**Hand-over note: visit to the provincial agriculture bureau**

The bureau will tender for driverless tracked orchard sprayers, to lend to growers' cooperatives. Operators now walk in the spray behind hand lances. We would build 200 a year.

**Work**
- 300 litres of mix in a 320 litre tank, sprayed at 20 bar.
- Up to 2,000 l/ha at 2.5 km/h, in rows 3 m apart. Trees are 2.5 m high, with leaf from 0.8 m up.
- Six hours a day with no mains supply. A van brings fuel and water to the headland.
- Steered by radio from outside the spray. It should hold a straight course by itself.

**Ground and access**
- Alleys are 1.5 m clear; the shed door is 2.5 m high; the trailer bed is 2.6 m long.
- Empty mass up to 650 kg.
- Laden: 15 % slopes, and a mean pressure of no more than 25 kPa on wet soil.
- Stumps and pipes stand up to 125 mm high.
- A dead machine must be winched onto the trailer and lashed at four points.

**Safety and upkeep**
- An emergency stop to ISO 13850. Loss of control power must stop the machine and hold it on the slope.
- Rain, mud, 0 to 40 °C, copper and sulphur mixes, and a daily wash with a hose.
- Village workshops do the repairs. Wearing parts must be sizes that any dealer stocks, and alike on every machine under the contract.

**Money and maker**

The lowest bid that meets the specification wins. The ceiling is US$ 9,500 a machine, so our works cost must stay below US$ 6,500. The maker is a small farm-machinery fabricator with two qualified welders. There is no money for press tools, and for one large mould at most.

The designer's answer:

**What a full tank does to the ground**

The mass budget is 504 kg empty. A first tally of the units comes to about 577 kg, so I size with that: 577 + 300 = 877 kg, or 8.6 kN.

- Soil: two tracks 180 mm wide, 1,100 mm on the ground. 8.6 / (2 × 0.18 × 1.10) = 22 kPa.
- 15 % slope: 1,280 N of weight and 680 N of rolling drag (8 %), 1,960 N in all.
- Skid turn, with 0.65 grip and 1.13 m between tracks: 0.65 × 8,600 × 1.1 / (4 × 1.13) = 1,360 N a track, plus 340 N drag.
- Bank: half the weight, 4.3 kN, on one sprocket.
- Liquid: 41.7 m/min × 3 m at 2,000 l/ha is 25 l/min.

**Fuel, fan and tank: three layout choices**

| Question | Alternative, sized | Choice |
|---|---|---|
| Energy | Batteries alone: 2.6 kW × 6 h = 15.6 kWh. Lead at 35 Wh/kg weighs 450 kg; lithium at about US$ 200/kWh takes half the works cost | 8.1 kW petrol engine, 5 kW generator, 27 kg of lead batteries as buffer |
| Throwing the spray | Fan, 5 m³/s at 25 m/s: 1.9 kW in the air, 3.8 kW at the shaft. With pump (1.9) and generator (3.4) that is 9.1 kW, too much for this engine | Pump pressure alone, nozzles close to the leaf |
| Tank | Low in the hull, 840 × 193 mm inside: 300 litres need 1.85 m, and the hull is 1.65 m long and must hold the drives | Above the hull, across the body |

The cost limit rules out lithium, and speaks against a fan with a larger engine. The tank's middle lies 105 mm ahead of the tracks' middle, so trim changes little as it empties. Electronics go in front and the engine behind a steel bulkhead.

**Turning on two tracks**

Each sprocket has its own 48 V, 1,200 W motor, a 40:1 planetary reducer and a spring-applied brake. Nine teeth on the 72 mm track give a pitch radius of 103 mm. Eleven would give 126 mm and need 123 N m on the slope, above the drive's rating.

| At one sprocket | Needed | Available |
|---|---|---|
| 15 % slope | 980 N × 0.103 = 101 N m | 120 N m rated (3.8 × 40 × 0.79) |
| Skid turn | 1,700 N × 0.103 = 175 N m | 245 N m for seconds |
| Holding on 15 % | 66 N m | 8 × 40 = 320 N m brake |
| Speed | 2.5 km/h | 75 rpm × 0.648 m = 2.9 km/h |

Two 6207 bearings, 46 mm apart, carry the sprocket shaft in a housing on a 10 mm hull plate. The bank load puts 4.3 × 99.5 / 46 = 9.3 kN on the nearer one, against a static rating of 15.3 kN. At that bearing the 35 mm shaft sees 4,300 × 53.5 / 4,210 = 55 MPa. An outer arm steadies the shaft's end against the track's pull.

Five twin rollers a side run in a folded 4 mm channel. The idler's fork slides through 53 mm on an M20 screw: 15 mm out to tighten the endless track, and 38 mm back to lever it on, 12 mm more than its guide lugs are high. There is no suspension, which saves money and gives a harder ride.

**From sump to nozzle**

The HDPE tank is 5 mm thick. Inside it is about 0.94 × 0.99 × 0.355 m, or 330 litres brimful, so its nominal 320 leave a little room for foam. Its floor is flat and drains into a sloping sump with an outside drain valve. Two lined stainless straps hold it down.

Fourteen 1.0 mm tips at 20 bar pass 14 × 2.1 = 29 l/min, with a discharge coefficient of 0.7. A 1.8 mm stirring jet takes 7 to 8. The 45 l/min triplex pump covers both, and a relief valve returns the rest.

Eight nozzles sit on an arch of 555 mm radius, from 0.72 m up. Six stand on a mast, at 1.2, 1.6 and 2.0 m. The arch is 18 × 2 mm stainless tube: 2 MPa × 7 / 2 = 7 MPa of hoop stress. The mast is a 33.7 × 3.2 mm tube, tied to the arch at its bar and crown.

**What the fabricator makes**

At 200 a year, with no press tools, most pieces are cut flat or sawn to length.

| Pieces | Material | Process and what it asks |
|---|---|---|
| Frame tubes | S235 box tube | Sawn, drilled in jigs, welded; sleeves where bolts would crush a wall |
| Hull, track beams, engine bed | S235 plate, 2 to 10 mm | Laser, brake |
| Panels, hoods | DC01, 1.5 mm | Laser, brake; hood corners rolled |
| Belly plate, shelf, belt guards | Aluminium 5052-H32 | Laser, brake |
| Rollers, idlers | Cast iron | Sand cast round a core; only rims and seats turned |
| Shafts, hubs, housings | C45 | Turned |
| Sprockets | Wear steel 450 HB, 20 mm | Laser, bored |
| Tank | HDPE | Rotationally moulded: the one large mould |
| Arch, spray pipes | Stainless 304 | Rolled or bent, drilled in jigs |
| Mast | S355 | Bent tube |

Bought: engine, generator, pump, motors with reducers, tracks, bearings, valves, nozzles, hoses, batteries and controllers.

**Belts, air, cables and hoses**

Engine, pump and generator share one plate on four rubber mounts. Two V-belts join them, tensioned in slots. A foam-sealed duct brings the engine outside air; hot air leaves by the hood's louvres.

Cables cross the hull under the tank and rise to the main rails in cushioned clips. Control board, receiver and autopilot share an IP66 box. The antenna's lead runs up inside the mast. Suction hoses are 25 mm bore with a wire helix, laid on bends of 65 mm or more.

The stop button opens a normally closed circuit: the contactor drops, the brakes close, and the pump's clutch and the engine stop. Loss of the controller's heartbeat drops contactor and clutch too. The board also ends that heartbeat when the radio link has been lost for 0.5 s, or the autopilot could drive 877 kg on with nobody steering; at 0.72 m/s that is 0.36 m before the brakes are told to close. Whether the link's gaps stay shorter than that among wet trees has to be tested.

**Building it and getting back in**

1. Weld the chassis; dowel and bolt on the track beams.
2. Fit drives and tracks.
3. Fit batteries and electrics, then lower in and strap the tank.
4. Lower in the power unit, ready built on its plate.
5. Bolt on the spray frame, then hoods and belly plate.

The rear hood opens 70° over engine and pump. Batteries slide out through a nose hatch.

**Check against the brief**

| Target | Verdict |
|---|---|
| 300 litres in 320 | Met, by calculation |
| 20 bar, 2,000 l/ha | Met by calculation: 29 l/min against 25. All 14 tips together give 29 / 25 × 2,000 = 2,320 l/ha, so for 2,000 at 20 bar two must be blanked: 12 × 2.1 = 25 l/min |
| Leaf from 0.8 to 2.5 m | To be tested with water; without a fan, dense crowns are the risk, and if they stay dry inside, a fan and a larger engine are needed |
| 2.5 km/h; 15 % slope | Met by calculation for the drives, going straight: 2.9 km/h, capped at 2.6 until the mast's sway is measured; 101 of 120 N m. Whether the sway allows 2.5 km/h must be measured. A laden skid turn on the slope needs (1,700 + 640) N × 0.103 = 241 of 245 N m: to be tested, and if it stalls the motors must be stronger. Across the slope it would tip only past 565 / 845 = 67 %, even with all its mass at the tank's top |
| 1.5 m alley | Met: 1.31 m over the tracks |
| 2.5 m door | Met: 2.27 m to the antenna's tip |
| 2.6 m trailer | Met: about 2.3 m, camera to hose loops |
| 650 kg | Met on the 577 kg tally, which is over my own budget; weigh the first machine |
| 25 kPa mean | Met: 22 kPa; on a slope the lower end presses harder |
| 125 mm stumps | Met: 154 mm under the belly screws on firm ground, and 154 − 20 = 134 mm where the 20 mm cleats sink in fully. This sets the height of the rollers' axle holes: 10 mm higher in their channels, they would leave 124 mm, 1 mm too little |
| Six hours a day | To be tested, with refuelling |
| Radio steering | To be tested for range; receiver, camera and mast-top antenna are aboard, and the hand transmitter, with a screen for the camera, is bought as a pair with the receiver |
| Straight course | To be tested; the autopilot holds a heading but has no satellite position |
| Stop and hold | Brake torque met; ISO 13850 to be tested, once the stop circuit's performance level (at least PL c) is worked out. The only button aboard is at the rear; one in front isn't in the model yet |
| Winching, lashing | Met in number: four points (two nose eyes, two rear ears), and a hand lever that frees both brakes. The points' strength isn't shown: the pull of an eye on its nose post's 2 mm wall has to be worked out |
| Weather, mixes, washing | To be tested |
| Dealer spares | Missed for tracks, sprockets, rollers and idlers, which are contract spares; met for bearings, belts and hose threads. Question to the bureau: may these four come from a stock that we keep for the contract? |
| Works cost | Not costed; no fan, lead batteries, no suspension and flat-cut parts serve it. The parts list must be priced before we bid, and the welding hours counted: that two welders can build 200 a year is still open |

Weak spots that remain:

- The mast's fore-and-aft sway is estimated at 7.6 Hz, which the track's links excite at 0.55 m/s. A mast cracked by sway can fall, so until the sway is measured the control board skips 0.50 to 0.60 m/s by itself: a speed asked for in that band is cut to 0.50 m/s.
- Its sideways sway, estimated at 11.4 Hz, lies just above the 11.25 Hz of full speed. Until it is measured, the board also caps the speed at 2.6 km/h: 0.72 / 0.072 = 10 Hz, and still above the 2.5 km/h asked. That is only 12 % below an estimate, so both sways must be measured on the first machine, standing still, before it goes to work.
- On a long steep descent the brake resistor's thermal switch can stop the drive. A 15 % slope can feed it up to 1,280 × 0.72 = 920 W; how hot that makes it on the hull's 2 mm side must be calculated before release.
- The engine's exhaust and cowl fixings must be checked on the engine that is bought.

The model that follows still has tracks, sprockets, rollers and idlers that no dealer stocks. I hold back its release until the bureau has answered on spares.

design.py (build123d, millimetres) builds the pieces and their assembly, and ends with product, the parts list, where each made piece names the folder of its shop programs. Part 1 of 7:

FILE: design.py
"""Tracked orchard sprayer: petrol-electric drive, 320 litre tank, spray arch and mast.

x runs to the rear, z up; the machine's left side is -y.
"""

from functools import cache
from math import acos, asin, atan, atan2, cos, degrees, dist, hypot, pi, radians, sin, sqrt, tan

from build123d import *


SIDES = (-1, 1)
CUT = Mode.SUBTRACT

# Stock: box tube as (width, height, wall, corner radius); sheet
LIGHT_TUBE, SILL_TUBE, STOUT_TUBE, RAIL_TUBE = (25, 25, 1.5, 3), (40, 40, 3, 5), (25, 25, 3, 4.5), (40, 60, 2.5, 4)
BRACE_TUBE, SLEEVE_TUBE, SLIDER_TUBE = (40, 40, 2, 3), (60, 60, 4, 6), (50, 50, 4, 6)
RAIL_SLEEVE, SLEEVE_WALL, RAIL_HOLE = 13.5, 1.6, 13.8  # welded into a tube where a bolt would crush it
SILL_SLEEVE, SILL_BORE, SILL_HOLE = 22, 13, 22.25  # thick enough for an M12 bolt's 40 kN
BRACKET_SLEEVE, BRACKET_HOLE = 18, 18.25  # tapped M10, for the bolts of the mast's bracket and of the tank's straps
TUBE, HULL = LIGHT_TUBE[0], SILL_TUBE[0]
SKIN, SKIN_R, LIP = 1.5, 2, TUBE
CLEAR = {3: 3.4, 4: 4.5, 5: 5.5, 6: 6.6, 8: 9, 10: 11, 12: 13.5, 16: 17.5, 20: 22}
RIVET_HOLE, CLINCH_HOLE = 4.2, {5: 6.4, 6: 8.7}
RIVET_NUT = {5: (7, 12), 6: (9, 14), 8: (11, 17)}  # hole and length: walls too thin to tap take these

# Body
BODY_X, BODY_Y, BAND_LOW, BAND_TOP = 950, 600, 443, 700
INNER_X, INNER_Y, FLOOR_Z, PANEL_TOP = BODY_X - TUBE, BODY_Y - TUBE, BAND_LOW + TUBE, BAND_TOP - TUBE
PANEL_H, PANEL_Z, PANEL_GAP = PANEL_TOP - FLOOR_Z, (PANEL_TOP + FLOOR_Z) / 2, 2
SIDE_POST_X, PANEL_W = 312.5, 600
REAR_POST_Y, MODULE_X, MODULE_PITCH = 130, 871, 124
FRONT_APRON_Z, REAR_APRON_Z = 330, 325
LAMP_Y, LAMP_Z, CAMERA_Z, SOCKET_Y = 495, 388, 396, -370
STOP_Y, STOP_Z, STOP_WINDOW, STOP_DEPTH = -378, 394, (104, 84), 22
GAUGE_YS, GAUGE_Z, GAUGE_D = (-282, -217), 397, 52
DOOR_Y, DOOR_LOW, DOOR_TOP, DOOR_PIVOT, DOOR_HINGE_ZS = 560, 488, 658, (-942, 551), (523, 623)
LOCK_Y, LOCK_Z, DOOR_OPEN = 95, 535, 96.5
CAM_SEAT, CAM_T, CAM_W, CAM_WASHER_T = TUBE + 0.5, 5, 28, 1.2

# Hull
HULL_Y, HULL_LOW, HULL_FRONT, RAIL_LOW, TAIL_SLOPE = 460, 150, -800, 383, 30
RAIL_Y, HULL_IN, SILL_TOP, HULL_SKIN, HULL_LAP = HULL_Y - HULL / 2, HULL_Y - HULL, HULL_LOW + HULL, 2, 10
TAIL_X = BODY_X - (REAR_APRON_Z - HULL_LOW) * tan(radians(TAIL_SLOPE))
BEAM_XS, BEAM_BOLT_PITCH, BEAM_BOLT_Z = (-400, 400), 80, HULL_LOW + HULL / 2
DOWEL_SEAT, DOWEL_HOLE, DOWEL_OUT = 11.98, 12.2, 10  # a 12 mm dowel in each beam block places the beam and bears its weight
POST_XS = (HULL_FRONT + HULL / 2, *BEAM_XS)
BELLY_XS, FLOOR_BEARER_XS, ENGINE_BEARER_XS = (-700, -230, 230, 700), (-597.5, -470, -215, 40, 350), (470, 800)
NOSE_SCREW_ZS, NOSE_DROP, MEMBER_Z, TAIL_MEMBER_X = (215, 355), 38, RAIL_LOW + HULL / 2, 820
EYE_Z, EYE_REACH, EYE_R, EYE_HOLE, EYE_T = 260, 28, 25, 22, 10  # takes a 2 t shackle
EAR, EAR_R, EAR_HOLE = (842, 285), 30, 30  # takes a lashing strap's hook
FLOOR_FRONT, FLOOR_Y, FLOOR_HOLE, BULKHEAD_X, BULKHEAD_TOP, BULKHEAD_LIP = -610, 532, 70, 405, 840, 20

# Hood
HOOD_TOP, HOOD_KNEE, HOOD_SIDE_RUN, HOOD_END_RUN, HOOD_R = 880, 805, 100, 115, 150
SEAM_X, SEAM_GAP, HOOD_OPEN = 420, 1, 70
SEAM_FLANGE, SEAM_HALF, BOW, BOW_REACH = 28, 475, (15, 25), 225  # a bow stands so far before and behind the filler's axis
HINGE_YS, HINGE_Z, HINGE_RIVETS = (-450, -150, 150, 450), HOOD_TOP + 4, (20, 20)
VENT_PITCH, END_VENT_PITCH, VENT_ZS, VENT = 95, 97.5, (717, 741, 765, 789), (75, 9)
TRIM_T, TRIM_H, TRIM_GRIP = 1.5, 9, 0.1
STRAP_XS, STRAP_BOLT_Z, STRAP_RIVETS = (-680, 275), BAND_TOP - TUBE / 2, [(u, v) for u in (-7, 7) for v in (26, 42)]
LATCH_Z, LATCH_X, LATCH_RIVETS, KEEPER_X, KEEPER_RIVETS, LATCH_OPEN = 729, 368, (17, 37), 444, (-9, 9), 60
TAIL_LATCH_Y, TAIL_LATCH_Z = 3 * END_VENT_PITCH, 622
HANDLE_PITCH, HANDLE_DOWN = 96, 80
STAY_Y, STAY_FOOT, STAY_HEAD = 562, (480, STRAP_BOLT_Z), (762, 783)
STAY_PLATE = (64, 92, 3)
FILLER_X, FILLER_D = -215, 390

# Running gear; the track is 180 x 72 x 50 links
TRACK_Y, TRACK_W, TRACK_PITCH, TRACK_LINKS = 565, 180, 72, 50
TRACK_IN, TRACK_OUT, TREAD_H, GUIDE_H, TRACK_EDGE = 10, 8, 20, 26, (22, 3)
SPROCKET_X, SPROCKET_Z, SPROCKET_TEETH, SPROCKET_T = 700, 262, 9, 20
PITCH_R = SPROCKET_TEETH * TRACK_PITCH / (2 * pi)
IDLER_X, IDLER_Z, IDLER_R, IDLER_WEB, IDLER_BACK, IDLER_OUT = -731, 252, 95, 9, 38, 15
ROLLER_XS, ROLLER_R, ROLLER_SEAT = (-550, -315, 0, 315, 550), 65, 24
# The rollers lie so low that the belly clears a 125 mm stump with the cleats sunk in. Heights are drawn from 10 above the ground, and the finished machine is lifted by as much
GROUND = -10
ROLLER_Z = GROUND + TREAD_H + TRACK_OUT + TRACK_IN + ROLLER_R
TOP_ROLLER_Z, TOP_ROLLER_R, TOP_SEAT, IDLER_SEAT = 308, 44, 41, 28
RING_GRIP = 0.02  # an outer ring with a shoulder on one side only sits in an N7 bore
END_PLAY = 0.5  # a bore's two shoulders lie so much nearer together than its shaft's; each bearing is pressed in by both rings, as far as the shaft's
ROLLER_SHOULDER, IDLER_SHOULDER = ROLLER_SEAT - END_PLAY / 2, IDLER_SEAT - END_PLAY / 2
CHANNEL_HALF, CHANNEL_T, CHANNEL_TOP = 68, 4, 185
CHANNEL_IN, AXLE_PLAY = CHANNEL_HALF - CHANNEL_T, 0.25  # axles slide in between painted walls with this play at each end, which their bolts draw shut
AXLE_END = CHANNEL_IN - AXLE_PLAY
CHANNEL_SIDE = [(-728, CHANNEL_TOP), (-728, 165), (-585, 62), (575, 62), (608, 90), (608, 135), (580, 170), (580, CHANNEL_TOP)]
TIE_BARS = [(-440, 100), (-216, 115), (216, 115), (440, 100)]
DECK_X, DECK_OUT, DECK_TOP, DECK_T = 565, 50, 215, 3
RIB_XS, RIB_T = (-558, -460, -409, -373, 0, 380, 420), 4  # under the sleeve, the tension block, the post and the beam blocks
FORK_IN, FORK_T, FORK_R, FORK_BACK, FORK_BACK_T = 47, 8, 55, -628, 10
SLIDE_Z, SLIDER_L, SLEEVE_L, BLOCK_X, BLOCK_L, NIPPLE_X = DECK_TOP + SLEEVE_TUBE[1] / 2, 127, 125, -411, 40, -538
CAP_T, TENSION_L = 20, 175
SLEEVE_X = FORK_BACK + FORK_BACK_T + IDLER_BACK
ARM_BOLT, ARM_Y, ARM_T, ARM_R, ARM_BORE = (548, DECK_TOP + 17.5), 610, 10, 46, 66
ARM_SLOT, ARM_FLOAT = (17.5, 12.5), 1.5  # the arm finds its place on the shaft: along its slot, and along the outer bearing
POST_W, POST_BORE = 40, 20

# Travel drive: lengths along the sprocket shaft, outward from the hull's side
DRIVE_PLATE_XS, DRIVE_PLATE_T, DRIVE_BORE = (605, 820), 10, 90
HOUSING_PCD, REDUCER_BOLTS, MOTOR_PCD, SPROCKET_PCD, HUB_SPIGOT = 106, 100, 130, 86, 60
SHAFT_END, INNER_SEAT, COLLAR, HUB_SEAT, HUB_END, OUTER_SEAT, NUT_SEAT, SHAFT_TIP = -75, -3, 14, 60, 140, 149, 164, 186
HOUSING_FLANGE, HOUSING_END, HUB_BEARING, SEAL_SEAT, SEAL = 12, 74, 43, 65, (50, 72, 8)
LOCK_THREAD, LOCK_NUT_H, OUTPUT_FACE = (35, 1.5), 9, -16  # lock nut KMK 7
REDUCER_NOSE = -4  # the reducer's spigot ends clear of the housing's, in a plate 0.5 under size too
SPROCKET_SEAT = TRACK_Y - HULL_Y - SPROCKET_T / 2
REDUCER_KEY, HUB_KEY = (8, 7, 50, -43, 30), (10, 8, 56, 104, 35)  # DIN 6885 A: width, height, length, middle, shaft
MOTOR_FACE, BRAKE_FACE, BRAKE_D, RATIO = -150, -320, 98, 40

# Hand release: one Bowden cable draws the two brakes' levers together, the sheath on one and the wire on the other
YOKE_PIVOT, YOKE_HALF, YOKE_T, YOKE_REACH, YOKE_DROOP, YOKE_PULL, WIRE_HOLE = BRAKE_FACE - 30, 51, 4, 110, 25, 6.5, 3
RELEASE_L, RELEASE_BAR, RELEASE_H, RELEASE_ARM, RELEASE_REST, RELEASE_PULL, SHEATH_SEAT = 150, (14, 8), 45, 38, 10, 40, 50

# Tank
TANK_XS, TANK_Y, TANK_LOW, TANK_TOP, TANK_WALL, TANK_R = (-580, 370), 500, FLOOR_Z + SKIN, 835, 5, 40
WAIST_XS, WAIST_W, WAIST_DEPTH, WAIST_FLANK = (-470, 40), 38, 12, 35
NECK_TOP, NECK_D, MOUTH_D, RING_PCD, RING_SCREWS = 848, 400, 312, 364, 12
# the sump is a trough across the floor, between two bearers; it falls to a flat at its left end
SUMP_X, SUMP_W, SUMP_YS, SUMP_FLAT_Y, SUMP_DEPTHS, SUMP_DRAFT, SUMP_R = -88, 170, (-390, 330), -245, (105, 25), 5, 15
SUMP_LOW, SUMP_ROOM, FITTING_HOLE = TANK_LOW - SUMP_DEPTHS[0], 25, 34
SUCTION_Y, SUCTION_Z, RETURN_X, RETURN_Z, PIPE_Y, JET = -348, 545, 240, 625, -545, 1.8
BYPASS_X, BYPASS_Z, BYPASS_DIP = 150, 755, 240
DRAIN_Y, DRAIN_PORT, DRAIN_OUT, DRAIN_REACH = -290, (395, 280), 36, 75  # the port lies in the tail guard, at (y, z)
LEVEL_AT, LEVEL_L = (SUMP_X, 205), 375
FLUTE_YS, FLUTE_Z, FLUTE_R, FLUTE_DEPTH = (-258, -86, 86, 258), 690, 30, 6
# a moulded tank varies by 1 %: the straps' legs stand off it, and their lugs have room to be drawn down
TANK_BAND, LINER_T, TANK_PLAY, STRAP_LUG, TAKE_UP = (30, 2), 3, 5, (20, 40), 20
STRAP_LEG_Y = TANK_Y - WAIST_DEPTH + TANK_PLAY
TANK_STRAP_Y = STRAP_LEG_Y + LINER_T + TANK_BAND[1] + STRAP_LUG[0] / 2
TANK_STOP_L, TANK_STOP_Y, TANK_STOP_GAP = 150, 360, 1.5
GASKET_T, GASKET_GAP, RING_BOSS, SEAL_WASHER = 3, 2, 9, (19, 2)  # the foam gasket is squeezed by a third

# Engine, pump and generator: shafts along x, each given by (y, z)
MOUNT_Y, MOUNT_H, MOUNT_STUD, BED_T, BED_XS, BED_Y = 375, 30, 23, 4, (440, 830), 410
BED_TOP = RAIL_LOW + MOUNT_H + BED_T
CRANK, PUMP, GENERATOR = (50, BED_TOP + 132), (-320, 660), (300, BED_TOP + 105)
MACHINE_X, PUMP_BELT_X, GENERATOR_BELT_X, PULLEY_XS = 525, 462, 487, (450, 500)
SMALL_PULLEY_R, PUMP_PULLEY_R, GENERATOR_PULLEY_R = 40, 130, 55
ENGINE_FEET = [(x, y) for x in (45, 150) for y in (-98, 98)]
PUMP_FEET, PUMP_FOOT_T, GENERATOR_FOOT_T = [(x, y) for x in (18, 205) for y in (-112, 58)], 10, 14  # each nut is clear from above
GENERATOR_FEET = [(x, y) for x in (35, 175) for y in (-85, 85)]
BELT_SLOT, BELT_SHIFT = 34, 4  # the slots lie so much nearer the engine than the bolts as drawn
PUMP_BASE, STAND_T, STAND_XS, STAND_YS = 80, 4, (-3, 226), (-140, -78, 92)
GUARD_Z, GUARD_YS, GUARD_HALF, GUARD_BACK, GUARD_LIP = 805, (-400, 0, 400), 470, 510, 30
SCREEN_T, SCREEN_TAB, SCREEN_ZS, SCREEN_LIP_YS = 2, 28, (560, 760), (-220, 260)
PUMP_REAR, PUMP_INLET, PUMP_PORT_Z, PUMP_PORT_YS = 190, (-145, -10), 85, (-165, -85, -45)
VALVE_X, RELIEF_AT, RELIEF_THREAD, RELIEF_OUTLET_Z, RELIEF_AIM = 470, (165, PUMP_INLET[0], 112), (22, 1.5), 24, 220
SILENCER_Y, SILENCER_Z, SHIELD_SIZE = 288, 372, (120, 185, 145)
SILENCER_BOSS, SILENCER_FACE, SILENCER_ARM_T = (64, 23), -15, 4
EXHAUST_D, EXHAUST_WALL, EXHAUST_R, EXHAUST_LEGS = 28, 2, 42, (80, 170)
FLEX_D, FLEX_R, FLEX_TURN_X, FLEX_LOW_Y, LAGGING_D, LAGGING_BARE = 38, 60, 872, -85, 36, 22
FLANGE, FLANGE_T, FLANGE_PITCH, FLANGE_GASKET = (78, 42), 6, 56, 1.5
# The fan and the air filter draw outside air through a duct, from the opening between the rear panels; the hot air leaves by the hood's louvres
COWL_FACE, GRILLE_D, GRILLE_PCD, FILTER_INLET = 285, 190, 216, (315, -160, 225)
DUCT_YS, DUCT_ZS, DUCT_SEAL_T, INTAKE_HOSE, SPIGOT_L = (-80, 175), (428, BAND_TOP + 5), 20, (39, 32), 25

# Spray frame
SPRAY_D, SPRAY_WALL, ARCH_X, ARCH_Z, ARCH_R, ARCH_PLUG = 18, 2, 1005, 598, 555, 3
NOZZLE_ANGLES, STRUT_ANGLE, BAR_Z, LEG_Y, LEG_LOW, LEG_BOLT_Z = (11.25, 33.75, 56.25, 78.75), 62, 795, 89, 540, 670
MAST_D, MAST_WALL, MAST_X, MAST_BEND_R, MAST_KNEES, MAST_LOW, MAST_TOP = 33.7, 3.2, 1040, 80, (675, 790), 530, 2080
BRACKET_T, BRACKET_ZS, BRACKET_BOLT_Y, BRACKET_BOLT_ZS = 4, (520, BAND_TOP), 45, (535, STRAP_BOLT_Z)
GUSSET, GUSSET_TOP = (36, 75), 685
# Ties hold the mast to the arch's bar and crown. Above the gussets' feet it is welded on its flanks alone, up to the crown, since it sways fore and aft
BAR_TIE, CROWN_TIE_W = (38, 24), 26
PIPE_KINK, PIPE_TAIL, PIPE_BEND_R = 15, 45, 45  # the pipes turn aside, so that their hose nuts clear the mast
MAST_PIPE_Y, MAST_PIPE_ZS, MAST_NOZZLE_ZS, CLAMP_ZS, CLAMP_PITCH = (MAST_D + SPRAY_D) / 2, (1172, 2055), (1215, 1615, 2015), (1280, 1885), 44
MAST_AIMS, MAST_SWINGS = (-60, 0, 0), ((-94, 215.5), (-155.5, 155.5), (-155.5, 155.5))  # the arch's heads turn all round, these until they meet their neighbour
ORIFICE = 1  # of the pump's 45 l/min at 20 bar, 14 tips pass 29, the stirring jet 8, and the relief valve the rest
BOSS_L, BOSS_NECK, BOSS_BORE, NOZZLE_THREAD = 20, 14, 5, (13.16, 1.337)  # G1/4
CONE_MOUTH, CONE_BORE, CONE_DEPTH, CONE_ANGLE, NIPPLE_BORE = 14.3, 12, 7, 12, 10  # 24 degree cone seat ISO 8434-1, 12 L
UNION_Y, UNION_PITCH, UNION_Z, FEED_X = 405, 40, 625, 900
HOSE, SUCTION_HOSE, HOSE_LOOPS = (18, 10), (33, 25), ((1375, 535), (1335, 465))
END_DEPTH, END_REACH, END_HOSE, FERRULE = 12, 28, 22, 28  # a hose end

# Electrics
BATTERY, BATTERY_X, TRAY_T, TRAY_LIP, BATTERY_ROD_Y = (77, 181, 167), -653, 2, 40, 385  # the blocks lie flat, their terminals toward the hatch
BATTERY_BAR, BAR_SCREW_X = (26, 20), -751
STARTER_BATTERY, STARTER_AT, STARTER_POSTS = (151, 65, 94), (520, 518), [(-60, 18), (60, 18)]
BATTERY_PAD = (50, 24, 3.5)  # 5 mm foam as it is squeezed; it takes up the blocks' 1 mm tolerance
SHELF_XS, SHELF_T, SHELF_LIP, SHELF_SCREW_XS = (-918, -613), 3, 22, (-897, -645)
SHELF_TOP = BAND_LOW + SHELF_T
DASH_X, DASH_Y, DASH_W, DASH_H, DASH_Z = -885, -250, 330, 190, 575
DISPLAY_Y, SWITCH_YS, BREAKER_Y = -355, (-275, -225), -145
FUSE_BLOCK_AT, ANTENNA_THREAD, ANTENNA_NUT_H, LEAD_Z = (-250, 505), (16, 1.5), 13, 492
BOX_AT, BOX_SIZE, BOX_WALL, BOX_LID_H, BOX_BOSS_H, PLATE_SIZE = (-805, 105), (190, 300, 90), 3, 20, 9, (174, 256, 2)
# one cable to a gland: in the rear wall by y, in the right wall by x
REAR_GLANDS, SIDE_GLANDS, GLAND_Z = {"controllers": -100, "dash": -72, "trunk": -36, "level": 0, "lamps": 28, "camera": 76, "antenna": 104}, {"supply": -30, "contactor": 15}, 66
BOARD_SIZE, BOARD_AT, STANDOFF_H, REAR_PLUG_X, SIDE_PLUG_Y, RADIO_PLUG_X = (110, 160), (-5, -42), 10, 37, 68, -42
BOARD_HOLES = [(x, y) for x in (-50, 50) for y in (-75, 75)] + [(50, -40), (50, 40)]
# each unit on the shelf: its middle (x, y), and the pitch of its two screws along y
CONTROLLERS, CONTACTOR, FUSE, CONVERTER = [(-770, -330, 140), (-770, -160, 140)], (-700, 345, 70), (-770, 345, 100), (-860, 345, 110)
RECEIVER, AUTOPILOT, BATTERY_SENSOR, SENSOR_HOLE = (-845, 188, 70), (-780, 188, 76), (-652, 275, 60), 30
GROMMET_X, GROMMET_YS = -652, (-330, -245, -160, 69, 133, 195)
SHELF_HOLES = [(GROMMET_X, y) for y in GROMMET_YS]
RECTIFIER, CHOPPER, NOSE_UNIT_ZS, NOSE_UNIT_EAR, NOSE_LEAD_Z = (238, 200), (-200, 110), (-58, 28), 12, 432.5  # each by its y and its width
RESISTOR, RESISTOR_AT, RESISTOR_STUDS, RESISTOR_FOOT = (450, 107, 50), (-60, 270), (468, 40), 3
RISER_Y, CLIP_XS, CLIP_REACH, CLIP_H, CLIP_T, HARNESS_D = 375, (480, 610, 740), 16, 8.5, 1.6, 13


# ---------------------------------------------------------------- features


def at(x=0, y=0, z=0, up=(0, 0, 1), along=None):
    """A place whose z axis is up, and whose x axis is along."""
    along = along or ((0, 1, 0) if abs(up[0]) > 0.99 else Vector(1, 0, 0) - Vector(up).normalized() * Vector(up).normalized().X)
    return Plane((x, y, z), x_dir=along, z_dir=up).location


def rod(start, end, d, mode=Mode.ADD):
    way = Vector(end) - Vector(start)
    add(Solid.make_cylinder(d / 2, way.length, Plane(Vector(start), z_dir=way)), mode=mode)


def disc(d, z0, z1, mode=Mode.ADD):
    rod((0, 0, z0), (0, 0, z1), d, mode)


def block(xs, ys, zs, r=0, axis=Axis.Z, mode=Mode.ADD):
    """A block between two values of each coordinate; r rounds its edges along axis, or all of them."""
    box = Solid.make_box(*(abs(b - a) for a, b in (xs, ys, zs)), Plane((min(xs), min(ys), min(zs))))
    add(box.fillet(r, box.edges().filter_by(axis) if axis else box.edges()) if r else box, mode=mode)


def hexagon(flats, start, end):
    way = Vector(end) - Vector(start)
    corners = [(flats / sqrt(3) * cos(k * pi / 3), flats / sqrt(3) * sin(k * pi / 3)) for k in range(6)]
    add(Solid.extrude(at(*start, up=tuple(way.normalized())) * Face(Wire.make_polygon(corners)), way))


def bores(points, way, d):
    """Holes from each point, as deep as way is long."""
    add([Solid.make_cylinder(d / 2, Vector(way).length, Plane(Vector(p), z_dir=way)) for p in points], mode=CUT)


def turn(profile, mode=Mode.ADD):
    """Revolves a profile of (radius, z) about z."""
    revolve(Face(Wire.make_polygon([(r, 0, z) for r, z in profile])), Axis.Z, mode=mode)


def mirrored(half):
    """A profile that is the same at both ends, from its upper half."""
    return half + [(r, -z) for r, z in reversed(half)]


def both(half):
    return (-half, half)


def ring_of(pcd, count, start=0):
    return [(pcd / 2 * cos(radians(start + 360 * k / count)), pcd / 2 * sin(radians(start + 360 * k / count))) for k in range(count)]


def raised(points, z):
    return [(x, y, z) for x, y in points]


def corners_of(a, b):
    return [(u * a / 2, v * b / 2) for u in SIDES for v in SIDES]


def folded(points, t, r, wide=None):
    """The section of a folded sheet: t thick to the left of the line through points, with inner radius r; wide gives other radii by point."""
    line = [Vector(p) for p in points]
    ways = [(b - a).normalized() for a, b in zip(line, line[1:])]
    lefts = [Vector(-w.Y, w.X) for w in ways]
    other = [p + (a + b) * (t / (1 + a.dot(b))) for p, a, b in zip(line, lefts[:1] + lefts, lefts + lefts[-1:])]
    face = Face(Wire.make_polygon(line + other[::-1]))
    for k in range(1, len(line) - 1):
        left_turn = ways[k - 1].cross(ways[k]).Z > 0
        inner = (wide or {}).get(k, r)
        for corner, radius in ((line[k], inner + t * left_turn), (other[k], inner + t * (not left_turn))):
            face = face.fillet_2d(radius, [face.vertices().sort_by_distance(corner)[0]])
    return face


def fold(plane, points, t, r, width):
    """A folded sheet of that section, reaching half its width to each side of plane."""
    extrude(plane * folded(points, t, r), amount=width / 2, both=True)


def bent_line(points, r):
    """A line through points, with bends of radius r at its corners."""
    line, edges, last = [Vector(p) for p in points], [], Vector(points[0])
    for a, b, c in zip(line, line[1:], line[2:]):
        u, v = (a - b).normalized(), (c - b).normalized()
        half = acos(u.dot(v)) / 2
        start, end = b + u * (r / tan(half)), b + v * (r / tan(half))
        edges += [Edge.make_line(last, start), Edge.make_three_point_arc(start, b + (u + v).normalized() * (r / sin(half) - r), end)]
        last = end
    return Wire([*edges, Edge.make_line(last, line[-1])])


def pipe(path, d, bore=0, mode=Mode.ADD):
    plane = Plane(path @ 0, z_dir=path % 0)
    add(Solid.sweep(Face(Wire.make_circle(d / 2, plane), [Wire.make_circle(bore / 2, plane)] if bore else []), path), mode=mode)


def belt_line(wheels, more=0):
    """The closed line round wheels of (x, y, radius), listed anticlockwise, starting where it meets the first."""
    normals = []
    for (x0, y0, r0), (x1, y1, r1) in zip(wheels, wheels[1:] + wheels[:1]):
        normals.append(atan2(y1 - y0, x1 - x0) - acos((r0 - r1) / hypot(x1 - x0, y1 - y0)))
    on = lambda wheel, a: (wheel[0] + (wheel[2] + more) * cos(a), wheel[1] + (wheel[2] + more) * sin(a))
    edges = []
    for k, wheel in enumerate(wheels):
        a, b = normals[k - 1], normals[k]
        edges.append(Edge.make_three_point_arc(on(wheel, a), on(wheel, a + (b - a) % (2 * pi) / 2), on(wheel, b)))
        edges.append(Edge.make_line(on(wheel, b), on(wheels[(k + 1) % len(wheels)], b)))
    return edges


def box_tube(stock, length):
    """Box tube along x, from x = 0."""
    w, h, wall, r = stock
    with BuildPart() as tube:
        with BuildSketch(Plane.YZ):
            RectangleRounded(w, h, r)
            RectangleRounded(w - 2 * wall, h - 2 * wall, r - wall, mode=CUT)
        extrude(amount=length)
    return tube.part


def plate(w, h, t, r=0):
    with BuildPart() as p:
        with BuildSketch():
            RectangleRounded(w, h, r) if r else Rectangle(w, h)
        extrude(amount=t)
    return p.part


def tray(w, h):
    """A panel with its face on z = 0, and a lip folded back along each long edge."""
    with BuildPart() as p:
        fold(Plane.YZ, [(h / 2, -LIP), (h / 2, 0), (-h / 2, 0), (-h / 2, -LIP)], SKIN, SKIN_R, w)
    return p.part


# ---------------------------------------------------------------- standard parts

HEX = {5: (8, 3.5, 4.7, 2.7), 6: (10, 4, 5.2, 3.2), 8: (13, 5.3, 6.8, 4), 10: (16, 6.4, 8.4, 5), 12: (18, 7.5, 10.8, 6), 16: (24, 10, 14.8, 8), 18: (27, 11.5, 15.8, 9), 20: (30, 12.5, 18, 10)}  # flats, head, nut, thin nut
CAP_HEAD, BUTTON_HEAD = {3: 5.5, 4: 7, 5: 8.5, 6: 10, 8: 13, 10: 16}, {3: 5.7, 4: 7.6, 5: 9.5, 6: 10.5}
WASHERS = {8: (8.4, 16, 1.6), 10: (10.5, 20, 2), 12: (13, 24, 2.5)}
BEARINGS = {"6202": (15, 35, 11, 21.4), "6204": (20, 47, 14, 28.6), "6205": (25, 52, 15, 33.6), "6207": (35, 72, 17, 46)}  # bore, outside, width, inner ring


def hex_head(flats, height):
    corner, edge = flats / sqrt(3), flats * 0.06
    with BuildPart() as p:
        hexagon(flats, (0, 0, 0), (0, 0, height))
        turn([(0, 0), (flats / 2 - 0.01, 0), (corner + 0.01, edge), (corner + 0.01, height - edge), (flats / 2 - 0.01, height), (0, height)], Mode.INTERSECT)
    return p.part


@cache
def make_standard(name):
    """A screw, nut, washer, rivet or insert, by its standard's name."""
    kind, size = name.split()
    d, length = ([float(n) for n in size.lstrip("M").split("x")] + [0])[:2]
    with BuildPart() as p:
        if kind in ("ISO4017", "ISO4762", "ISO7380", "ROD"):
            turn([(0, 0), (d / 2, 0), (d / 2, 0.6 - length), (d / 2 - 0.6, -length), (0, -length)])
        if kind == "ISO4017":
            add(hex_head(*HEX[d][:2]))
        elif kind == "ISO4762":
            disc(CAP_HEAD[d], 0, d)
            extrude(Plane.XY.offset(d) * Face(Wire.make_polygon(ring_of(0.9 * d, 6))), amount=-d / 2, mode=CUT)
        elif kind == "ISO7380":
            turn([(0, 0), (BUTTON_HEAD[d] / 2, 0), (BUTTON_HEAD[d] / 2, 0.1 * d), (0.7 * d, 0.35 * d), (0.35 * d, 0.55 * d), (0, 0.55 * d)])
        elif kind in ("ISO4032", "ISO4035", "ISO7040"):
            height = HEX[d][3 if kind == "ISO4035" else 2]
            add(hex_head(HEX[d][0], height))
            if kind == "ISO7040":
                disc(0.85 * HEX[d][0], height, height + 0.3 * d)
            disc(d, 0, 2 * d, CUT)
        elif kind == "ISO7089":
            disc(WASHERS[d][1], 0, WASHERS[d][2])
            disc(WASHERS[d][0], 0, WASHERS[d][2], CUT)
        elif kind == "ISO2338":
            turn([(0, 0), (0.4 * d, 0), (d / 2, 0.1 * d), (d / 2, length - 0.1 * d), (0.4 * d, length), (0, length)])
        elif kind == "RIVET":
            turn([(0, 2.4), (2.2, 1.7), (3.5, 0), (d / 2, 0), (d / 2, -length), (3.5, -length), (2.2, -length - 1.7), (0, -length - 2.4)])
        elif kind == "CLINCH":
            outside, height = {5: (8.7, 2), 6: (11, 4)}[d]
            turn([(d / 2, -0.9), (CLINCH_HOLE[d] / 2, -0.9), (CLINCH_HOLE[d] / 2, 0), (outside / 2, 0), (outside / 2, height), (d / 2, height)])
        elif kind == "STANDOFF":
            turn([(d / 2, 0), (2.1, 0), (2.1, length), (d / 2, length)])
        elif kind == "GLAND":
            hexagon(19, (0, 0, 0), (0, 0, 3.5))
            turn([(0, -8), (8, -8), (8, 0), (7.6, 3.5), (7.6, 5.5), (10.6, 5.5), (10.6, 19), (7.6, 25), (0, 25)])
            disc(9, -8, 25, CUT)
    return p.part


@cache
def make_bearing_ring(number, outer):
    bore, outside, width, inner = BEARINGS[number]
    with BuildPart() as p:
        disc(outside if outer else inner, 0, width)
        disc(inner + 0.6 if outer else bore, 0, width, CUT)
    return p.part


def rivet_nut(d):
    """Flush with the wall at z = 0."""
    hole, length = RIVET_NUT[d]
    with BuildPart() as p:
        disc(hole + 0.04, -length, 0)  # its knurl; the bulge that is upset behind the wall is left off
        disc(d, -length, 0, CUT)
    return p.part


def make_shelf_nut():
    return rivet_nut(5)


def make_frame_nut():
    return rivet_nut(6)


def make_bearer_nut():
    return rivet_nut(8)


def make_key(key):
    """Parallel key, lying along z with its back at x = 0."""
    w, h, length = key[:3]
    with BuildPart() as p:
        with BuildSketch(Plane.YZ):
            SlotOverall(length, w, rotation=90)
        extrude(amount=h)
    return p.part


def key_floor(key):
    return key[4] / 2 - (key[1] + 1 if key[1] % 2 else key[1] + 2) / 2


def keyed_bore(d, w, z0, z1):
    """A bore with a DIN 6885 keyway toward +x."""
    disc(d, z0, z1, CUT)
    block((0, d / 2 + 3.3), both(w / 2), (z0, z1), mode=CUT)


# ---------------------------------------------------------------- chassis and body frame


def make_main_rail():
    with BuildPart() as p:
        add(box_tube(RAIL_TUBE, 2 * INNER_X))
        bores([(INNER_X + x, 0, RAIL_TUBE[1] / 2) for x in SHELF_SCREW_XS + CLIP_XS], (0, 0, -5), RIVET_NUT[6][0])
    return p.part


def make_sill():
    """The hull's lower rail; the track beam is bolted through it."""
    length = TAIL_X - HULL_FRONT
    with BuildPart() as p:
        add(box_tube(SILL_TUBE, length + HULL))
        split(bisect_by=Plane((length, 0, -HULL / 2), z_dir=(-cos(radians(TAIL_SLOPE)), 0, sin(radians(TAIL_SLOPE)))))
        bores([(x + s * BEAM_BOLT_PITCH / 2 - HULL_FRONT, -HULL / 2, 0) for x in BEAM_XS for s in SIDES], (0, HULL, 0), SILL_HOLE)
        bores([(x - HULL_FRONT, -HULL / 2, 0) for x in BEAM_XS], (0, HULL, 0), DOWEL_HOLE)
        bores([(x - HULL_FRONT, 0, -HULL / 2) for x in BELLY_XS], (0, 0, 5), RIVET_NUT[6][0])
    return p.part


def crush_sleeve(d, bore, length):
    with BuildPart() as p:
        disc(d, -length, 0)
        disc(bore, -length, 0, CUT)
    return p.part


def make_sill_sleeve():
    return crush_sleeve(SILL_SLEEVE, SILL_BORE, HULL)


def make_rail_sleeve():
    return crush_sleeve(RAIL_SLEEVE, RAIL_SLEEVE - 2 * SLEEVE_WALL, TUBE)


def make_bracket_sleeve():
    return crush_sleeve(BRACKET_SLEEVE, 10, TUBE)


def make_hull_post():
    return box_tube(BRACE_TUBE, RAIL_LOW - SILL_TOP)


def make_nose_post():
    with BuildPart() as p:
        add(make_hull_post())
        bores([(z - SILL_TOP, 0, HULL / 2) for z in NOSE_SCREW_ZS], (0, 0, -5), RIVET_NUT[6][0])
    return p.part


def make_cross_member():
    return box_tube(BRACE_TUBE, 2 * HULL_IN)


NOSE_UNIT_SCREWS = [y + v for y, w in (RECTIFIER, CHOPPER) for v in both(w / 2 + NOSE_UNIT_EAR)]


def drilled_member(ys):
    """A cross member with rivet nuts in its front face."""
    with BuildPart() as p:
        add(make_cross_member())
        bores([(HULL_IN + y, HULL / 2, 0) for y in ys], (0, -5, 0), RIVET_NUT[6][0])
    return p.part


def make_nose_member():
    """Carries the rectifier and the brake chopper in outside air, behind the front apron's louvres."""
    return drilled_member(NOSE_UNIT_SCREWS)


def make_bay_member():
    """The harness is clipped to its front, on the side away from the engine's bed."""
    return drilled_member(both(RISER_Y - CLIP_REACH))


def make_tow_eye():
    """Welded on edge to a nose post, which is x = 0."""
    with BuildPart() as p:
        with BuildSketch():
            Rectangle(EYE_REACH, 2 * EYE_R, align=(Align.MIN, Align.CENTER))
            with Locations((EYE_REACH, 0)):
                Circle(EYE_R)
                Circle(EYE_HOLE / 2, mode=CUT)
        extrude(amount=EYE_T / 2, both=True)
    return p.part


def make_engine_bearer():
    half = HULL_Y - DRIVE_PLATE_T
    with BuildPart() as p:
        add(box_tube(BRACE_TUBE, 2 * half))
        bores([(half, 0, -HULL / 2)], (0, 0, 6), RIVET_NUT[8][0])  # the drain hose hangs here
        bores([(half + y, 0, HULL / 2) for y in both(MOUNT_Y)], (0, 0, -6), RIVET_NUT[8][0])
    return p.part


STRUT_L = (REAR_APRON_Z - SILL_TOP) / cos(radians(TAIL_SLOPE))


def make_tail_strut():
    lean = (cos(radians(TAIL_SLOPE)), 0, sin(radians(TAIL_SLOPE)))
    with BuildPart() as p:
        with Locations((-TUBE, 0, 0)):
            add(box_tube(LIGHT_TUBE, STRUT_L + 2 * TUBE))
        split(bisect_by=Plane((0, 0, 0), z_dir=lean))
        split(bisect_by=Plane((STRUT_L, 0, 0), z_dir=lean), keep=Keep.BOTTOM)
    return p.part


def make_tail_post():
    return box_tube(LIGHT_TUBE, BAND_LOW - REAR_APRON_Z)


def make_drive_plate():
    """Carries the bearing housing outside and the reducer inside, both centred in one bore. Its ear is the rear lashing point."""
    with BuildPart() as p:
        with BuildSketch():
            with Locations((DRIVE_PLATE_XS[0] - SPROCKET_X, SILL_TOP - SPROCKET_Z)):
                Rectangle(DRIVE_PLATE_XS[1] - DRIVE_PLATE_XS[0], RAIL_LOW - SILL_TOP, align=(Align.MIN, Align.MIN))
            Circle(DRIVE_BORE / 2, mode=CUT)
            with Locations((EAR[0] - SPROCKET_X, EAR[1] - SPROCKET_Z)):
                Rectangle(EAR_R, 2 * EAR_R, align=(Align.MAX, Align.CENTER))
                Circle(EAR_R)
                Circle(EAR_HOLE / 2, mode=CUT)
        extrude(amount=DRIVE_PLATE_T)
        bores(ring_of(HOUSING_PCD, 4), (0, 0, DRIVE_PLATE_T), 8)
        bores(corners_of(REDUCER_BOLTS, REDUCER_BOLTS), (0, 0, DRIVE_PLATE_T), 10)
    return p.part


def make_hull_side():
    with BuildPart() as p:
        with BuildSketch():
            with Locations((0, HULL - HULL_LAP)):
                Rectangle(DRIVE_PLATE_XS[0] - 20 - HULL_FRONT, RAIL_LOW - SILL_TOP + 2 * HULL_LAP, align=(Align.MIN, Align.MIN))
            with Locations([(x - HULL_FRONT, HULL / 2) for x in BEAM_XS]):  # under the beam blocks it covers the whole sill
                Rectangle(BEAM_BLOCK[0] + 10, HULL)
            with Locations([(x + s * BEAM_BOLT_PITCH / 2 - HULL_FRONT, BEAM_BOLT_Z - HULL_LOW) for x in BEAM_XS for s in SIDES]):
                Circle(CLEAR[12] / 2, mode=CUT)
            with Locations([(x - HULL_FRONT, BEAM_BOLT_Z - HULL_LOW) for x in BEAM_XS]):
                Circle(DOWEL_HOLE / 2, mode=CUT)
        extrude(amount=HULL_SKIN)
    return p.part


def make_quarter_plate():
    return plate(INNER_X - DRIVE_PLATE_XS[1], RAIL_LOW - REAR_APRON_Z, HULL_SKIN)


NOSE_Z, NOSE_SCREWS = (RAIL_LOW + HULL_LOW) / 2, [(y, z) for y in both(RAIL_Y) for z in NOSE_SCREW_ZS]


def make_nose_plate():
    """The hatch that the batteries come out by. It drops clear of the rectifier, and comes off over the tow eyes."""
    with BuildPart() as p:
        add(plate(2 * HULL_Y - 6, RAIL_LOW - HULL_LOW - 4, HULL_SKIN, 5))
        bores([(y, z - NOSE_Z) for y, z in NOSE_SCREWS], (0, 0, HULL_SKIN), CLEAR[6])
        for side in SIDES:
            block((side * (RAIL_Y - EYE_T - 2), side * (HULL_Y + 10)), (EYE_Z - EYE_R - 7 - NOSE_Z, EYE_Z + EYE_R + 7 + NOSE_DROP - NOSE_Z), (0, HULL_SKIN), 5, mode=CUT)
    return p.part


def make_tail_guard():
    rise = cos(radians(TAIL_SLOPE))
    with BuildPart() as p:
        add(plate(2 * HULL_Y - 20, (REAR_APRON_Z - HULL_LOW) / rise - 8, SKIN, 5))
        bores([(DRAIN_PORT[0], (DRAIN_PORT[1] - (HULL_LOW + REAR_APRON_Z) / 2) / rise)], (0, 0, SKIN), FITTING_HOLE)
    return p.part


BELLY_SCREWS = [(x, y) for x in BELLY_XS for y in both(RAIL_Y)]


def make_belly_plate():
    with BuildPart() as p:
        with BuildSketch():
            with Locations(((HULL_FRONT + TAIL_X) / 2, 0)):
                RectangleRounded(round(TAIL_X - HULL_FRONT) - 10, 2 * HULL_Y - 10, 10)
            with Locations(BELLY_SCREWS):
                Circle(CLEAR[6] / 2, mode=CUT)
            with GridLocations(560, 500, 3, 2):  # drains
                Circle(10, mode=CUT)
        extrude(amount=HULL_SKIN)
    return p.part


def make_lower_side_rail():
    return box_tube(LIGHT_TUBE, 2 * INNER_X)


def make_upper_side_rail():
    with BuildPart() as p:
        add(box_tube(LIGHT_TUBE, 2 * INNER_X))
        bores([(INNER_X + x, -TUBE / 2, 0) for x in STRAP_XS], (0, TUBE, 0), RAIL_HOLE)
    return p.part


def make_cross_rail():
    return box_tube(LIGHT_TUBE, 2 * INNER_Y)


def bracket_rail(stock, half):
    with BuildPart() as p:
        add(box_tube(stock, 2 * half))
        bores([(half + y, -TUBE / 2, 0) for y in both(BRACKET_BOLT_Y)], (0, TUBE, 0), BRACKET_HOLE)
    return p.part


def make_upper_rear_rail():
    """Thick-walled, since the mast's sway bends it."""
    return bracket_rail(STOUT_TUBE, INNER_Y)


def make_mast_rail():
    return bracket_rail(LIGHT_TUBE, REAR_POST_Y - TUBE)


def make_front_post():
    return box_tube(LIGHT_TUBE, BAND_TOP - FRONT_APRON_Z - SKIN)


def make_rear_post():
    return box_tube(LIGHT_TUBE, BAND_TOP - BAND_LOW - SKIN)


def make_panel_post():
    return box_tube(LIGHT_TUBE, PANEL_H)


def make_post_cap():
    return plate(TUBE, TUBE, SKIN, LIGHT_TUBE[3])


def make_corner_plate():
    """Closes the corner that the rounded hood leaves open."""
    with BuildPart() as p:
        with BuildSketch():
            Polygon((0, 0), (110, 0), (110, 8), (8, 110), (0, 110), align=None)
        extrude(amount=SKIN)
    return p.part


def make_side_panel():
    return tray(PANEL_W - 2 * PANEL_GAP, PANEL_H)


def make_engine_side_panel():
    with BuildPart() as p:
        add(make_side_panel())
        bores([(MODULE_X - INNER_X + PANEL_W / 2, v, 0) for v in both(MODULE_PITCH / 2)], (0, 0, -SKIN), CLEAR[5])
    return p.part


REAR_PANEL_Y = (INNER_Y + REAR_POST_Y) / 2


def rear_panel(side):
    with BuildPart() as p:
        add(tray(INNER_Y - REAR_POST_Y - 2 * PANEL_GAP, PANEL_H))
        bores([(side * (UNION_Y - REAR_PANEL_Y) + u, UNION_Z - PANEL_Z, 0) for u in both(UNION_PITCH / 2)], (0, 0, -SKIN), 18.5)
        bores([(side * (TAIL_LATCH_Y - REAR_PANEL_Y), TAIL_LATCH_Z + u - PANEL_Z, 0) for u in LATCH_RIVETS], (0, 0, -SKIN), RIVET_HOLE)
    return p.part


def make_left_rear_panel():
    return rear_panel(-1)


def make_right_rear_panel():
    return rear_panel(1)


FRONT_APRON_MID, REAR_APRON_MID = (FRONT_APRON_Z + BAND_LOW) / 2, (REAR_APRON_Z + BAND_LOW) / 2


def make_front_apron():
    """Seen from the front, so that its x is the machine's -y."""
    with BuildPart() as p:
        add(tray(2 * INNER_Y, BAND_LOW - FRONT_APRON_Z))
        with BuildSketch():
            with Locations((-LAMP_Y, LAMP_Z - FRONT_APRON_MID), (LAMP_Y, LAMP_Z - FRONT_APRON_MID), (0, CAMERA_Z - FRONT_APRON_MID), (-SOCKET_Y, CAMERA_Z - FRONT_APRON_MID)):
                Circle(10.25)
            for side in SIDES:
                for rise, inner in ((40, 135), (17, 135), (-4, 200), (-25, 200)):
                    with Locations((side * (inner + 340) / 2, rise)):
                        SlotOverall(340 - inner, 6)
        extrude(amount=-SKIN, mode=CUT)
    return p.part


SHIELD_SCREWS = [(SILENCER_Y + u, SILENCER_Z + 10 + v) for u, v in corners_of(SHIELD_SIZE[1] + 26, 64)]
SILENCER_SCREWS = [(SILENCER_Y + u, SILENCER_Z + SILENCER_BOSS[1]) for u in both(SILENCER_BOSS[0])]


def make_rear_apron():
    half = HULL_Y - TUBE
    with BuildPart() as p:
        fold(Plane.XZ, [(half, -LIP), (half, 0), (-half, 0), (-half, -LIP)], SKIN, SKIN_R, BAND_LOW - REAR_APRON_Z)
        with BuildSketch():
            with Locations((0, -REAR_APRON_MID)):
                with Locations((STOP_Y + 4, STOP_Z)):
                    RectangleRounded(STOP_WINDOW[0] - 8, STOP_WINDOW[1], 3)
                with Locations([(y, GAUGE_Z) for y in GAUGE_YS]):
                    Circle(GAUGE_D / 2 + 0.25)
                with Locations((-276, 344)):
                    SlotOverall(45, 7)
                with Locations((0, 374)), GridLocations(0, 19, 1, 4):
                    SlotOverall(190, 7)
                with Locations((SILENCER_Y, SILENCER_Z + 6)):  # the silencer shakes with the engine, 10 clear of this opening
                    RectangleRounded(2 * SILENCER_BOSS[0] + 40, 76, 15)
                with Locations(SHIELD_SCREWS):
                    Circle(CLINCH_HOLE[5] / 2)
        extrude(amount=-SKIN, mode=CUT)
    return p.part


def make_stop_recess():
    """The sunk seat of the stop button, welded behind the rear apron's window."""
    half = STOP_WINDOW[1] / 2 + 3
    with BuildPart() as p:
        fold(Plane.YZ, [(-half, 0), (-half, SKIN - STOP_DEPTH), (half, SKIN - STOP_DEPTH), (half, 0)], SKIN, SKIN_R, STOP_WINDOW[0] - 4)
        disc(22.5, 0, -STOP_DEPTH, CUT)
    return p.part


def make_door_frame():
    with BuildPart() as p:
        add(tray(2 * INNER_Y - 2, PANEL_H))
        block(both(DOOR_Y), (DOOR_LOW - PANEL_Z, DOOR_TOP - PANEL_Z), (-SKIN, 0), 2, mode=CUT)
    return p.part


DOOR_W, DOOR_Z = DOOR_Y - 1.5 * PANEL_GAP, (DOOR_LOW + DOOR_TOP) / 2
DOOR_MID = PANEL_GAP / 2 + DOOR_W / 2


def make_left_door():
    return tray(DOOR_W, DOOR_TOP - DOOR_LOW - 2 * PANEL_GAP)


def make_right_door():
    with BuildPart() as p:
        add(make_left_door())
        bores([(DOOR_MID - LOCK_Y, LOCK_Z - DOOR_Z, 0)], (0, 0, -SKIN), 20.5)
    return p.part


def make_door_tongue():
    """On the left door, reaching behind the right one, which so holds it shut."""
    return plate(36, 120, SKIN, 3)


def make_door_stop():
    return plate(160, 44, 3, 3)


def make_tank_floor():
    with BuildPart() as p:
        block((FLOOR_FRONT, BULKHEAD_X + 15), both(FLOOR_Y), (0, SKIN), 5)
        bores([(x, y, 0) for x in WAIST_XS for y in both(TANK_STRAP_Y)], (0, 0, SKIN), CLEAR[10])
        block([SUMP_X + u for u in both(SUMP_W / 2 + SUMP_ROOM)], (SUMP_YS[0] - SUMP_ROOM, SUMP_YS[1] + SUMP_ROOM), (0, SKIN), 15, mode=CUT)
        bays = [(a + b) / 2 + u * (b - a) / 5 for a, b in (FLOOR_BEARER_XS[1:3], FLOOR_BEARER_XS[3:]) for u in SIDES] + [sum(FLOOR_BEARER_XS[:2]) / 2]
        bores([(x, 100 * k, 0) for x in bays for k in range(-4, 5)], (0, 0, SKIN), FLOOR_HOLE)  # spills drain through these
    return p.part


def make_strap_bearer():
    with BuildPart() as p:
        add(box_tube(LIGHT_TUBE, 2 * INNER_Y))
        bores([(INNER_Y + y, 0, TUBE / 2) for y in both(TANK_STRAP_Y)], (0, 0, -TUBE), BRACKET_HOLE)
    return p.part


SCREEN_SCREWS = [(y, z) for y in both(GUARD_HALF + SCREEN_TAB - 10) for z in SCREEN_ZS]
GUARD_SCREWS, GUARD_LIP_SCREWS = [(y, GUARD_Z + 18) for y in GUARD_YS], [(y, GUARD_Z - 18) for y in SCREEN_LIP_YS]

def make_bulkhead():
    """Keeps the engine's heat off the tank, and leaves a way for air and cables at each side; its x is the machine's y. It is welded to the floor and to a rail across the body's top."""
    low, top = TANK_LOW, BULKHEAD_TOP
    with BuildPart() as p:
        fold(Plane.YZ, [(low, 0), (top - SKIN, 0), (top - SKIN, SKIN - BULKHEAD_LIP)], SKIN, SKIN_R, 2 * INNER_Y)
        with BuildSketch():
            half = [(INNER_Y - 15, low), (INNER_Y - 15, BAND_TOP), (TANK_Y + 20, BAND_TOP), (TANK_Y + 20, top - 40), (TANK_Y, top - 20), (TANK_Y, top)]
            Polygon(*half, *[(-y, z) for y, z in reversed(half)], align=None)
            with Locations((-INNER_Y, (SUCTION_Z - 25 + top) / 2)):  # the hoses' way
                RectangleRounded(2 * (INNER_Y - TANK_Y - 20), top - SUCTION_Z + 25, 10, mode=CUT)
            with Locations(GUARD_SCREWS + SCREEN_SCREWS):
                Circle(CLINCH_HOLE[6] / 2, mode=CUT)
        extrude(amount=BULKHEAD_LIP, both=True, mode=Mode.INTERSECT)
    return p.part


# ---------------------------------------------------------------- hood

HOOD_RISE, CORNER_X, CORNER_Y = HOOD_TOP - HOOD_KNEE, BODY_X - HOOD_R, BODY_Y - HOOD_R


def slope_of(wall, run):
    """A hood slope on the sheet's inside: its angle, where it leaves the top, the height of its knee, and its length."""
    a = atan(HOOD_RISE / run)
    start, knee = wall - run - SKIN * tan(a / 2), HOOD_KNEE - SKIN * tan(pi / 4 - a / 2)
    return a, start, knee, (wall - SKIN - start) / cos(a)


SIDE_SLOPE, END_SLOPE = slope_of(BODY_Y, HOOD_SIDE_RUN), slope_of(BODY_X, HOOD_END_RUN)


def slope_plane(slope, out):
    """On a slope's inside: x along the wall, y up the slope from its upper edge."""
    a, start = slope[:2]
    out = Vector(out)
    return Plane(out * start + Vector(0, 0, HOOD_TOP - SKIN), x_dir=Vector(0, 0, 1).cross(out), z_dir=out * sin(a) + Vector(0, 0, cos(a)))


def hood_wall(out, span, slope, other, wall, other_wall, folded=False):
    """One wall of a hood, facing out: slope and skirt, folded from the top or welded to it. span: its square ends, None at a rounded corner."""
    a, start, knee, length = slope
    top, foot = SKIN_R * tan(a / 2) * folded, length - SKIN_R * tan(pi / 4 - a / 2)
    centre, r = other_wall - HOOD_R, HOOD_R - SKIN - 0.2
    ends = lambda reach: [s * reach if u is None else u for s, u in zip(SIDES, span)]
    upper, mitre, lower = ends(other[1] - 0.4 * abs(out[0])), ends(other[1] + foot * sin(a) / tan(other[0]) - 0.4), ends(centre)
    plane, out = slope_plane(slope, out), Vector(out)
    with BuildSketch(plane) as facet:
        with Locations([(u, (start - wall + HOOD_R) / cos(a)) for u, end in zip(lower, span) if end is None]):
            Ellipse(r, r / cos(a))
        Polygon((lower[0], 0), (lower[0], -length), (lower[1], -length), (lower[1], 0), align=None)
        Polygon((upper[0], -top), (mitre[0], -foot), (mitre[1], -foot), (upper[1], -top), align=None, mode=Mode.INTERSECT)
    extrude(facet.sketch, amount=SKIN, dir=plane.z_dir)
    for (u0, u1), v, angle in ((upper, top, -a), (lower, foot, pi / 2 - a))[not top:]:
        section = Face(Wire.make_polygon([plane.from_local_coords((u, -v, w)) for u, w in ((u0, 0), (u1, 0), (u1, SKIN), (u0, SKIN))]))
        axis = Axis(plane.from_local_coords((0, -v, -SKIN_R)), plane.x_dir * (1 if angle > 0 else -1))
        revolve(section, axis, degrees(abs(angle)))
    corners = [plane.x_dir * u + out * d for u, d in zip(lower, (wall - SKIN, wall))]
    block([c.X for c in corners], [c.Y for c in corners], (BAND_TOP, knee - SKIN_R * tan(pi / 4 - a / 2)))


def hood_top(end, half):
    """From the seam, where a flange is folded down under the hinges, to the front (-1) or rear (1)."""
    edge = SEAM_X + end * SEAM_GAP
    root = edge + end * 2 * (SKIN + SKIN_R)
    block((edge, end * END_SLOPE[1]), both(half), (HOOD_TOP - SKIN, HOOD_TOP))
    block((edge, edge + end * (SKIN + SKIN_R + 1)), both(SEAM_HALF + 2), (HOOD_TOP - SKIN, HOOD_TOP), mode=CUT)  # bend relief
    fold(Plane.XZ, [(root, HOOD_TOP), (edge, HOOD_TOP), (edge, HOOD_TOP - SEAM_FLANGE)][::end], SKIN, SKIN_R, 2 * SEAM_HALF)
    bores([(SEAM_X + end * HINGE_RIVETS[0], y + v, HOOD_TOP) for y in HINGE_YS for v in both(HINGE_RIVETS[1])], (0, 0, -SKIN), RIVET_HOLE)


def hood_side(end, side, folded=False):
    seam = -side * (SEAM_X + end * SEAM_GAP)
    hood_wall((0, side, 0), (seam, None) if side * end < 0 else (None, seam), SIDE_SLOPE, END_SLOPE, BODY_Y, BODY_X, folded)


def hood_end(end):
    plane = slope_plane(END_SLOPE, (end, 0, 0))
    with BuildPart() as p:
        hood_wall((end, 0, 0), (None, None), END_SLOPE, SIDE_SLOPE, BODY_X, BODY_Y)
        bores([plane.from_local_coords((u, -HANDLE_DOWN, 0)) for u in both(HANDLE_PITCH / 2)], plane.z_dir * SKIN, CLEAR[5])
    return p.part


def make_front_hood_end():
    return hood_end(-1)


def make_rear_hood_end():
    with BuildPart() as p:
        add(hood_end(1))
        with BuildSketch(Plane.YZ.offset(BODY_X)):
            with Locations([(s * k * END_VENT_PITCH, z) for s in SIDES for k in range(1, 5) for z in VENT_ZS]):
                SlotOverall(*VENT)
            with Locations([(y + v, LATCH_Z) for y in both(TAIL_LATCH_Y) for v in KEEPER_RIVETS]):
                Circle(RIVET_HOLE / 2)
        extrude(amount=-SKIN, mode=CUT)
    return p.part


def make_front_hood_top():
    with BuildPart() as p:
        hood_top(-1, SIDE_SLOPE[1])  # its walls are welded on along the creases and ground flush
        rod((FILLER_X, 0, HOOD_TOP), (FILLER_X, 0, HOOD_TOP - SKIN), FILLER_D, CUT)
    return p.part


def make_hood_bow():
    """An angle across the front hood's underside, which is z = 0."""
    with BuildPart() as p:
        fold(Plane.XZ, [(BOW[0], 0), (0, 0), (0, -BOW[1])], SKIN, SKIN_R, 2 * (BODY_Y - HOOD_SIDE_RUN - 3))
    return p.part


def make_left_hood_side():
    rivets = [(x + u, STRAP_BOLT_Z + v) for x in STRAP_XS for u, v in STRAP_RIVETS] + [(LATCH_X + u, LATCH_Z) for u in LATCH_RIVETS]
    with BuildPart() as p:
        hood_side(-1, -1)
        bores([(x, -BODY_Y, z) for x, z in rivets], (0, SKIN, 0), RIVET_HOLE)
    return p.part


def make_right_hood_side():
    return mirror(make_left_hood_side(), Plane.XZ)


def make_rear_hood():
    first = SEAM_X + 77
    with BuildPart() as p:
        hood_top(1, SIDE_SLOPE[1] - SKIN_R * tan(SIDE_SLOPE[0] / 2))
        for side in SIDES:
            hood_side(1, side, folded=True)
        bores([(KEEPER_X, -BODY_Y, LATCH_Z + v) for v in KEEPER_RIVETS], (0, 2 * BODY_Y, 0), RIVET_HOLE)
        with BuildSketch(Plane.XZ):
            with Locations([(first + k * VENT_PITCH, z) for k in range(3) for z in VENT_ZS]):
                SlotOverall(*VENT)
        extrude(amount=BODY_Y, both=True, mode=CUT)
        for side in SIDES:
            with BuildSketch(slope_plane(SIDE_SLOPE, (0, side, 0))):
                with Locations([(-side * (first + k * VENT_PITCH), -22 - 26 * row) for k in range(4) for row in range(4)]):
                    SlotOverall(85, 16)
            extrude(amount=SKIN, mode=CUT)
    return p.part


def hood_corner(hand, slots=()):
    """A rolled corner about z, in the quadrant of +x and hand x y, peaked to meet both slopes."""
    r, low = HOOD_R - SKIN, BAND_TOP + TRIM_T
    arc = Edge.make_three_point_arc((r, 0, low), (r / sqrt(2), hand * r / sqrt(2), low), (0, hand * r, low))
    skin = Face.extrude(arc, (0, 0, HOOD_TOP - low))
    for slope, out in ((END_SLOPE, (1, 0, 0)), (SIDE_SLOPE, (0, hand, 0))):
        plane = slope_plane(slope, out)
        skin = skin.split(Plane(plane.origin - Vector(CORNER_X, hand * CORNER_Y, 0.3), z_dir=plane.z_dir), Keep.BOTTOM)
    for angle, z, length in slots:
        with BuildSketch(Plane((0, 0, z), x_dir=(-hand * sin(radians(angle)), cos(radians(angle)), 0), z_dir=(cos(radians(angle)), hand * sin(radians(angle)), 0))) as slot:
            SlotOverall(length, VENT[1])
        skin = skin.cut(Solid.extrude(slot.sketch.face(), slot.workplanes[0].z_dir * HOOD_R))
    skin = skin.face()
    with BuildPart() as p:
        add(Solid.thicken(skin, SKIN if skin.normal_at().X > 0 else -SKIN))
    return p.part


CORNER_SLOTS = [(a, z, length) for a, length in ((14, 52), (45, 80), (76, 52)) for z in VENT_ZS] + [(45, 2 * VENT_ZS[-1] - VENT_ZS[-2], 70)]


def make_front_left_corner():
    return hood_corner(1)


def make_front_right_corner():
    return hood_corner(-1)


def make_rear_left_corner():
    return hood_corner(-1, CORNER_SLOTS)


def make_rear_right_corner():
    return mirror(make_rear_left_corner(), Plane.XZ)
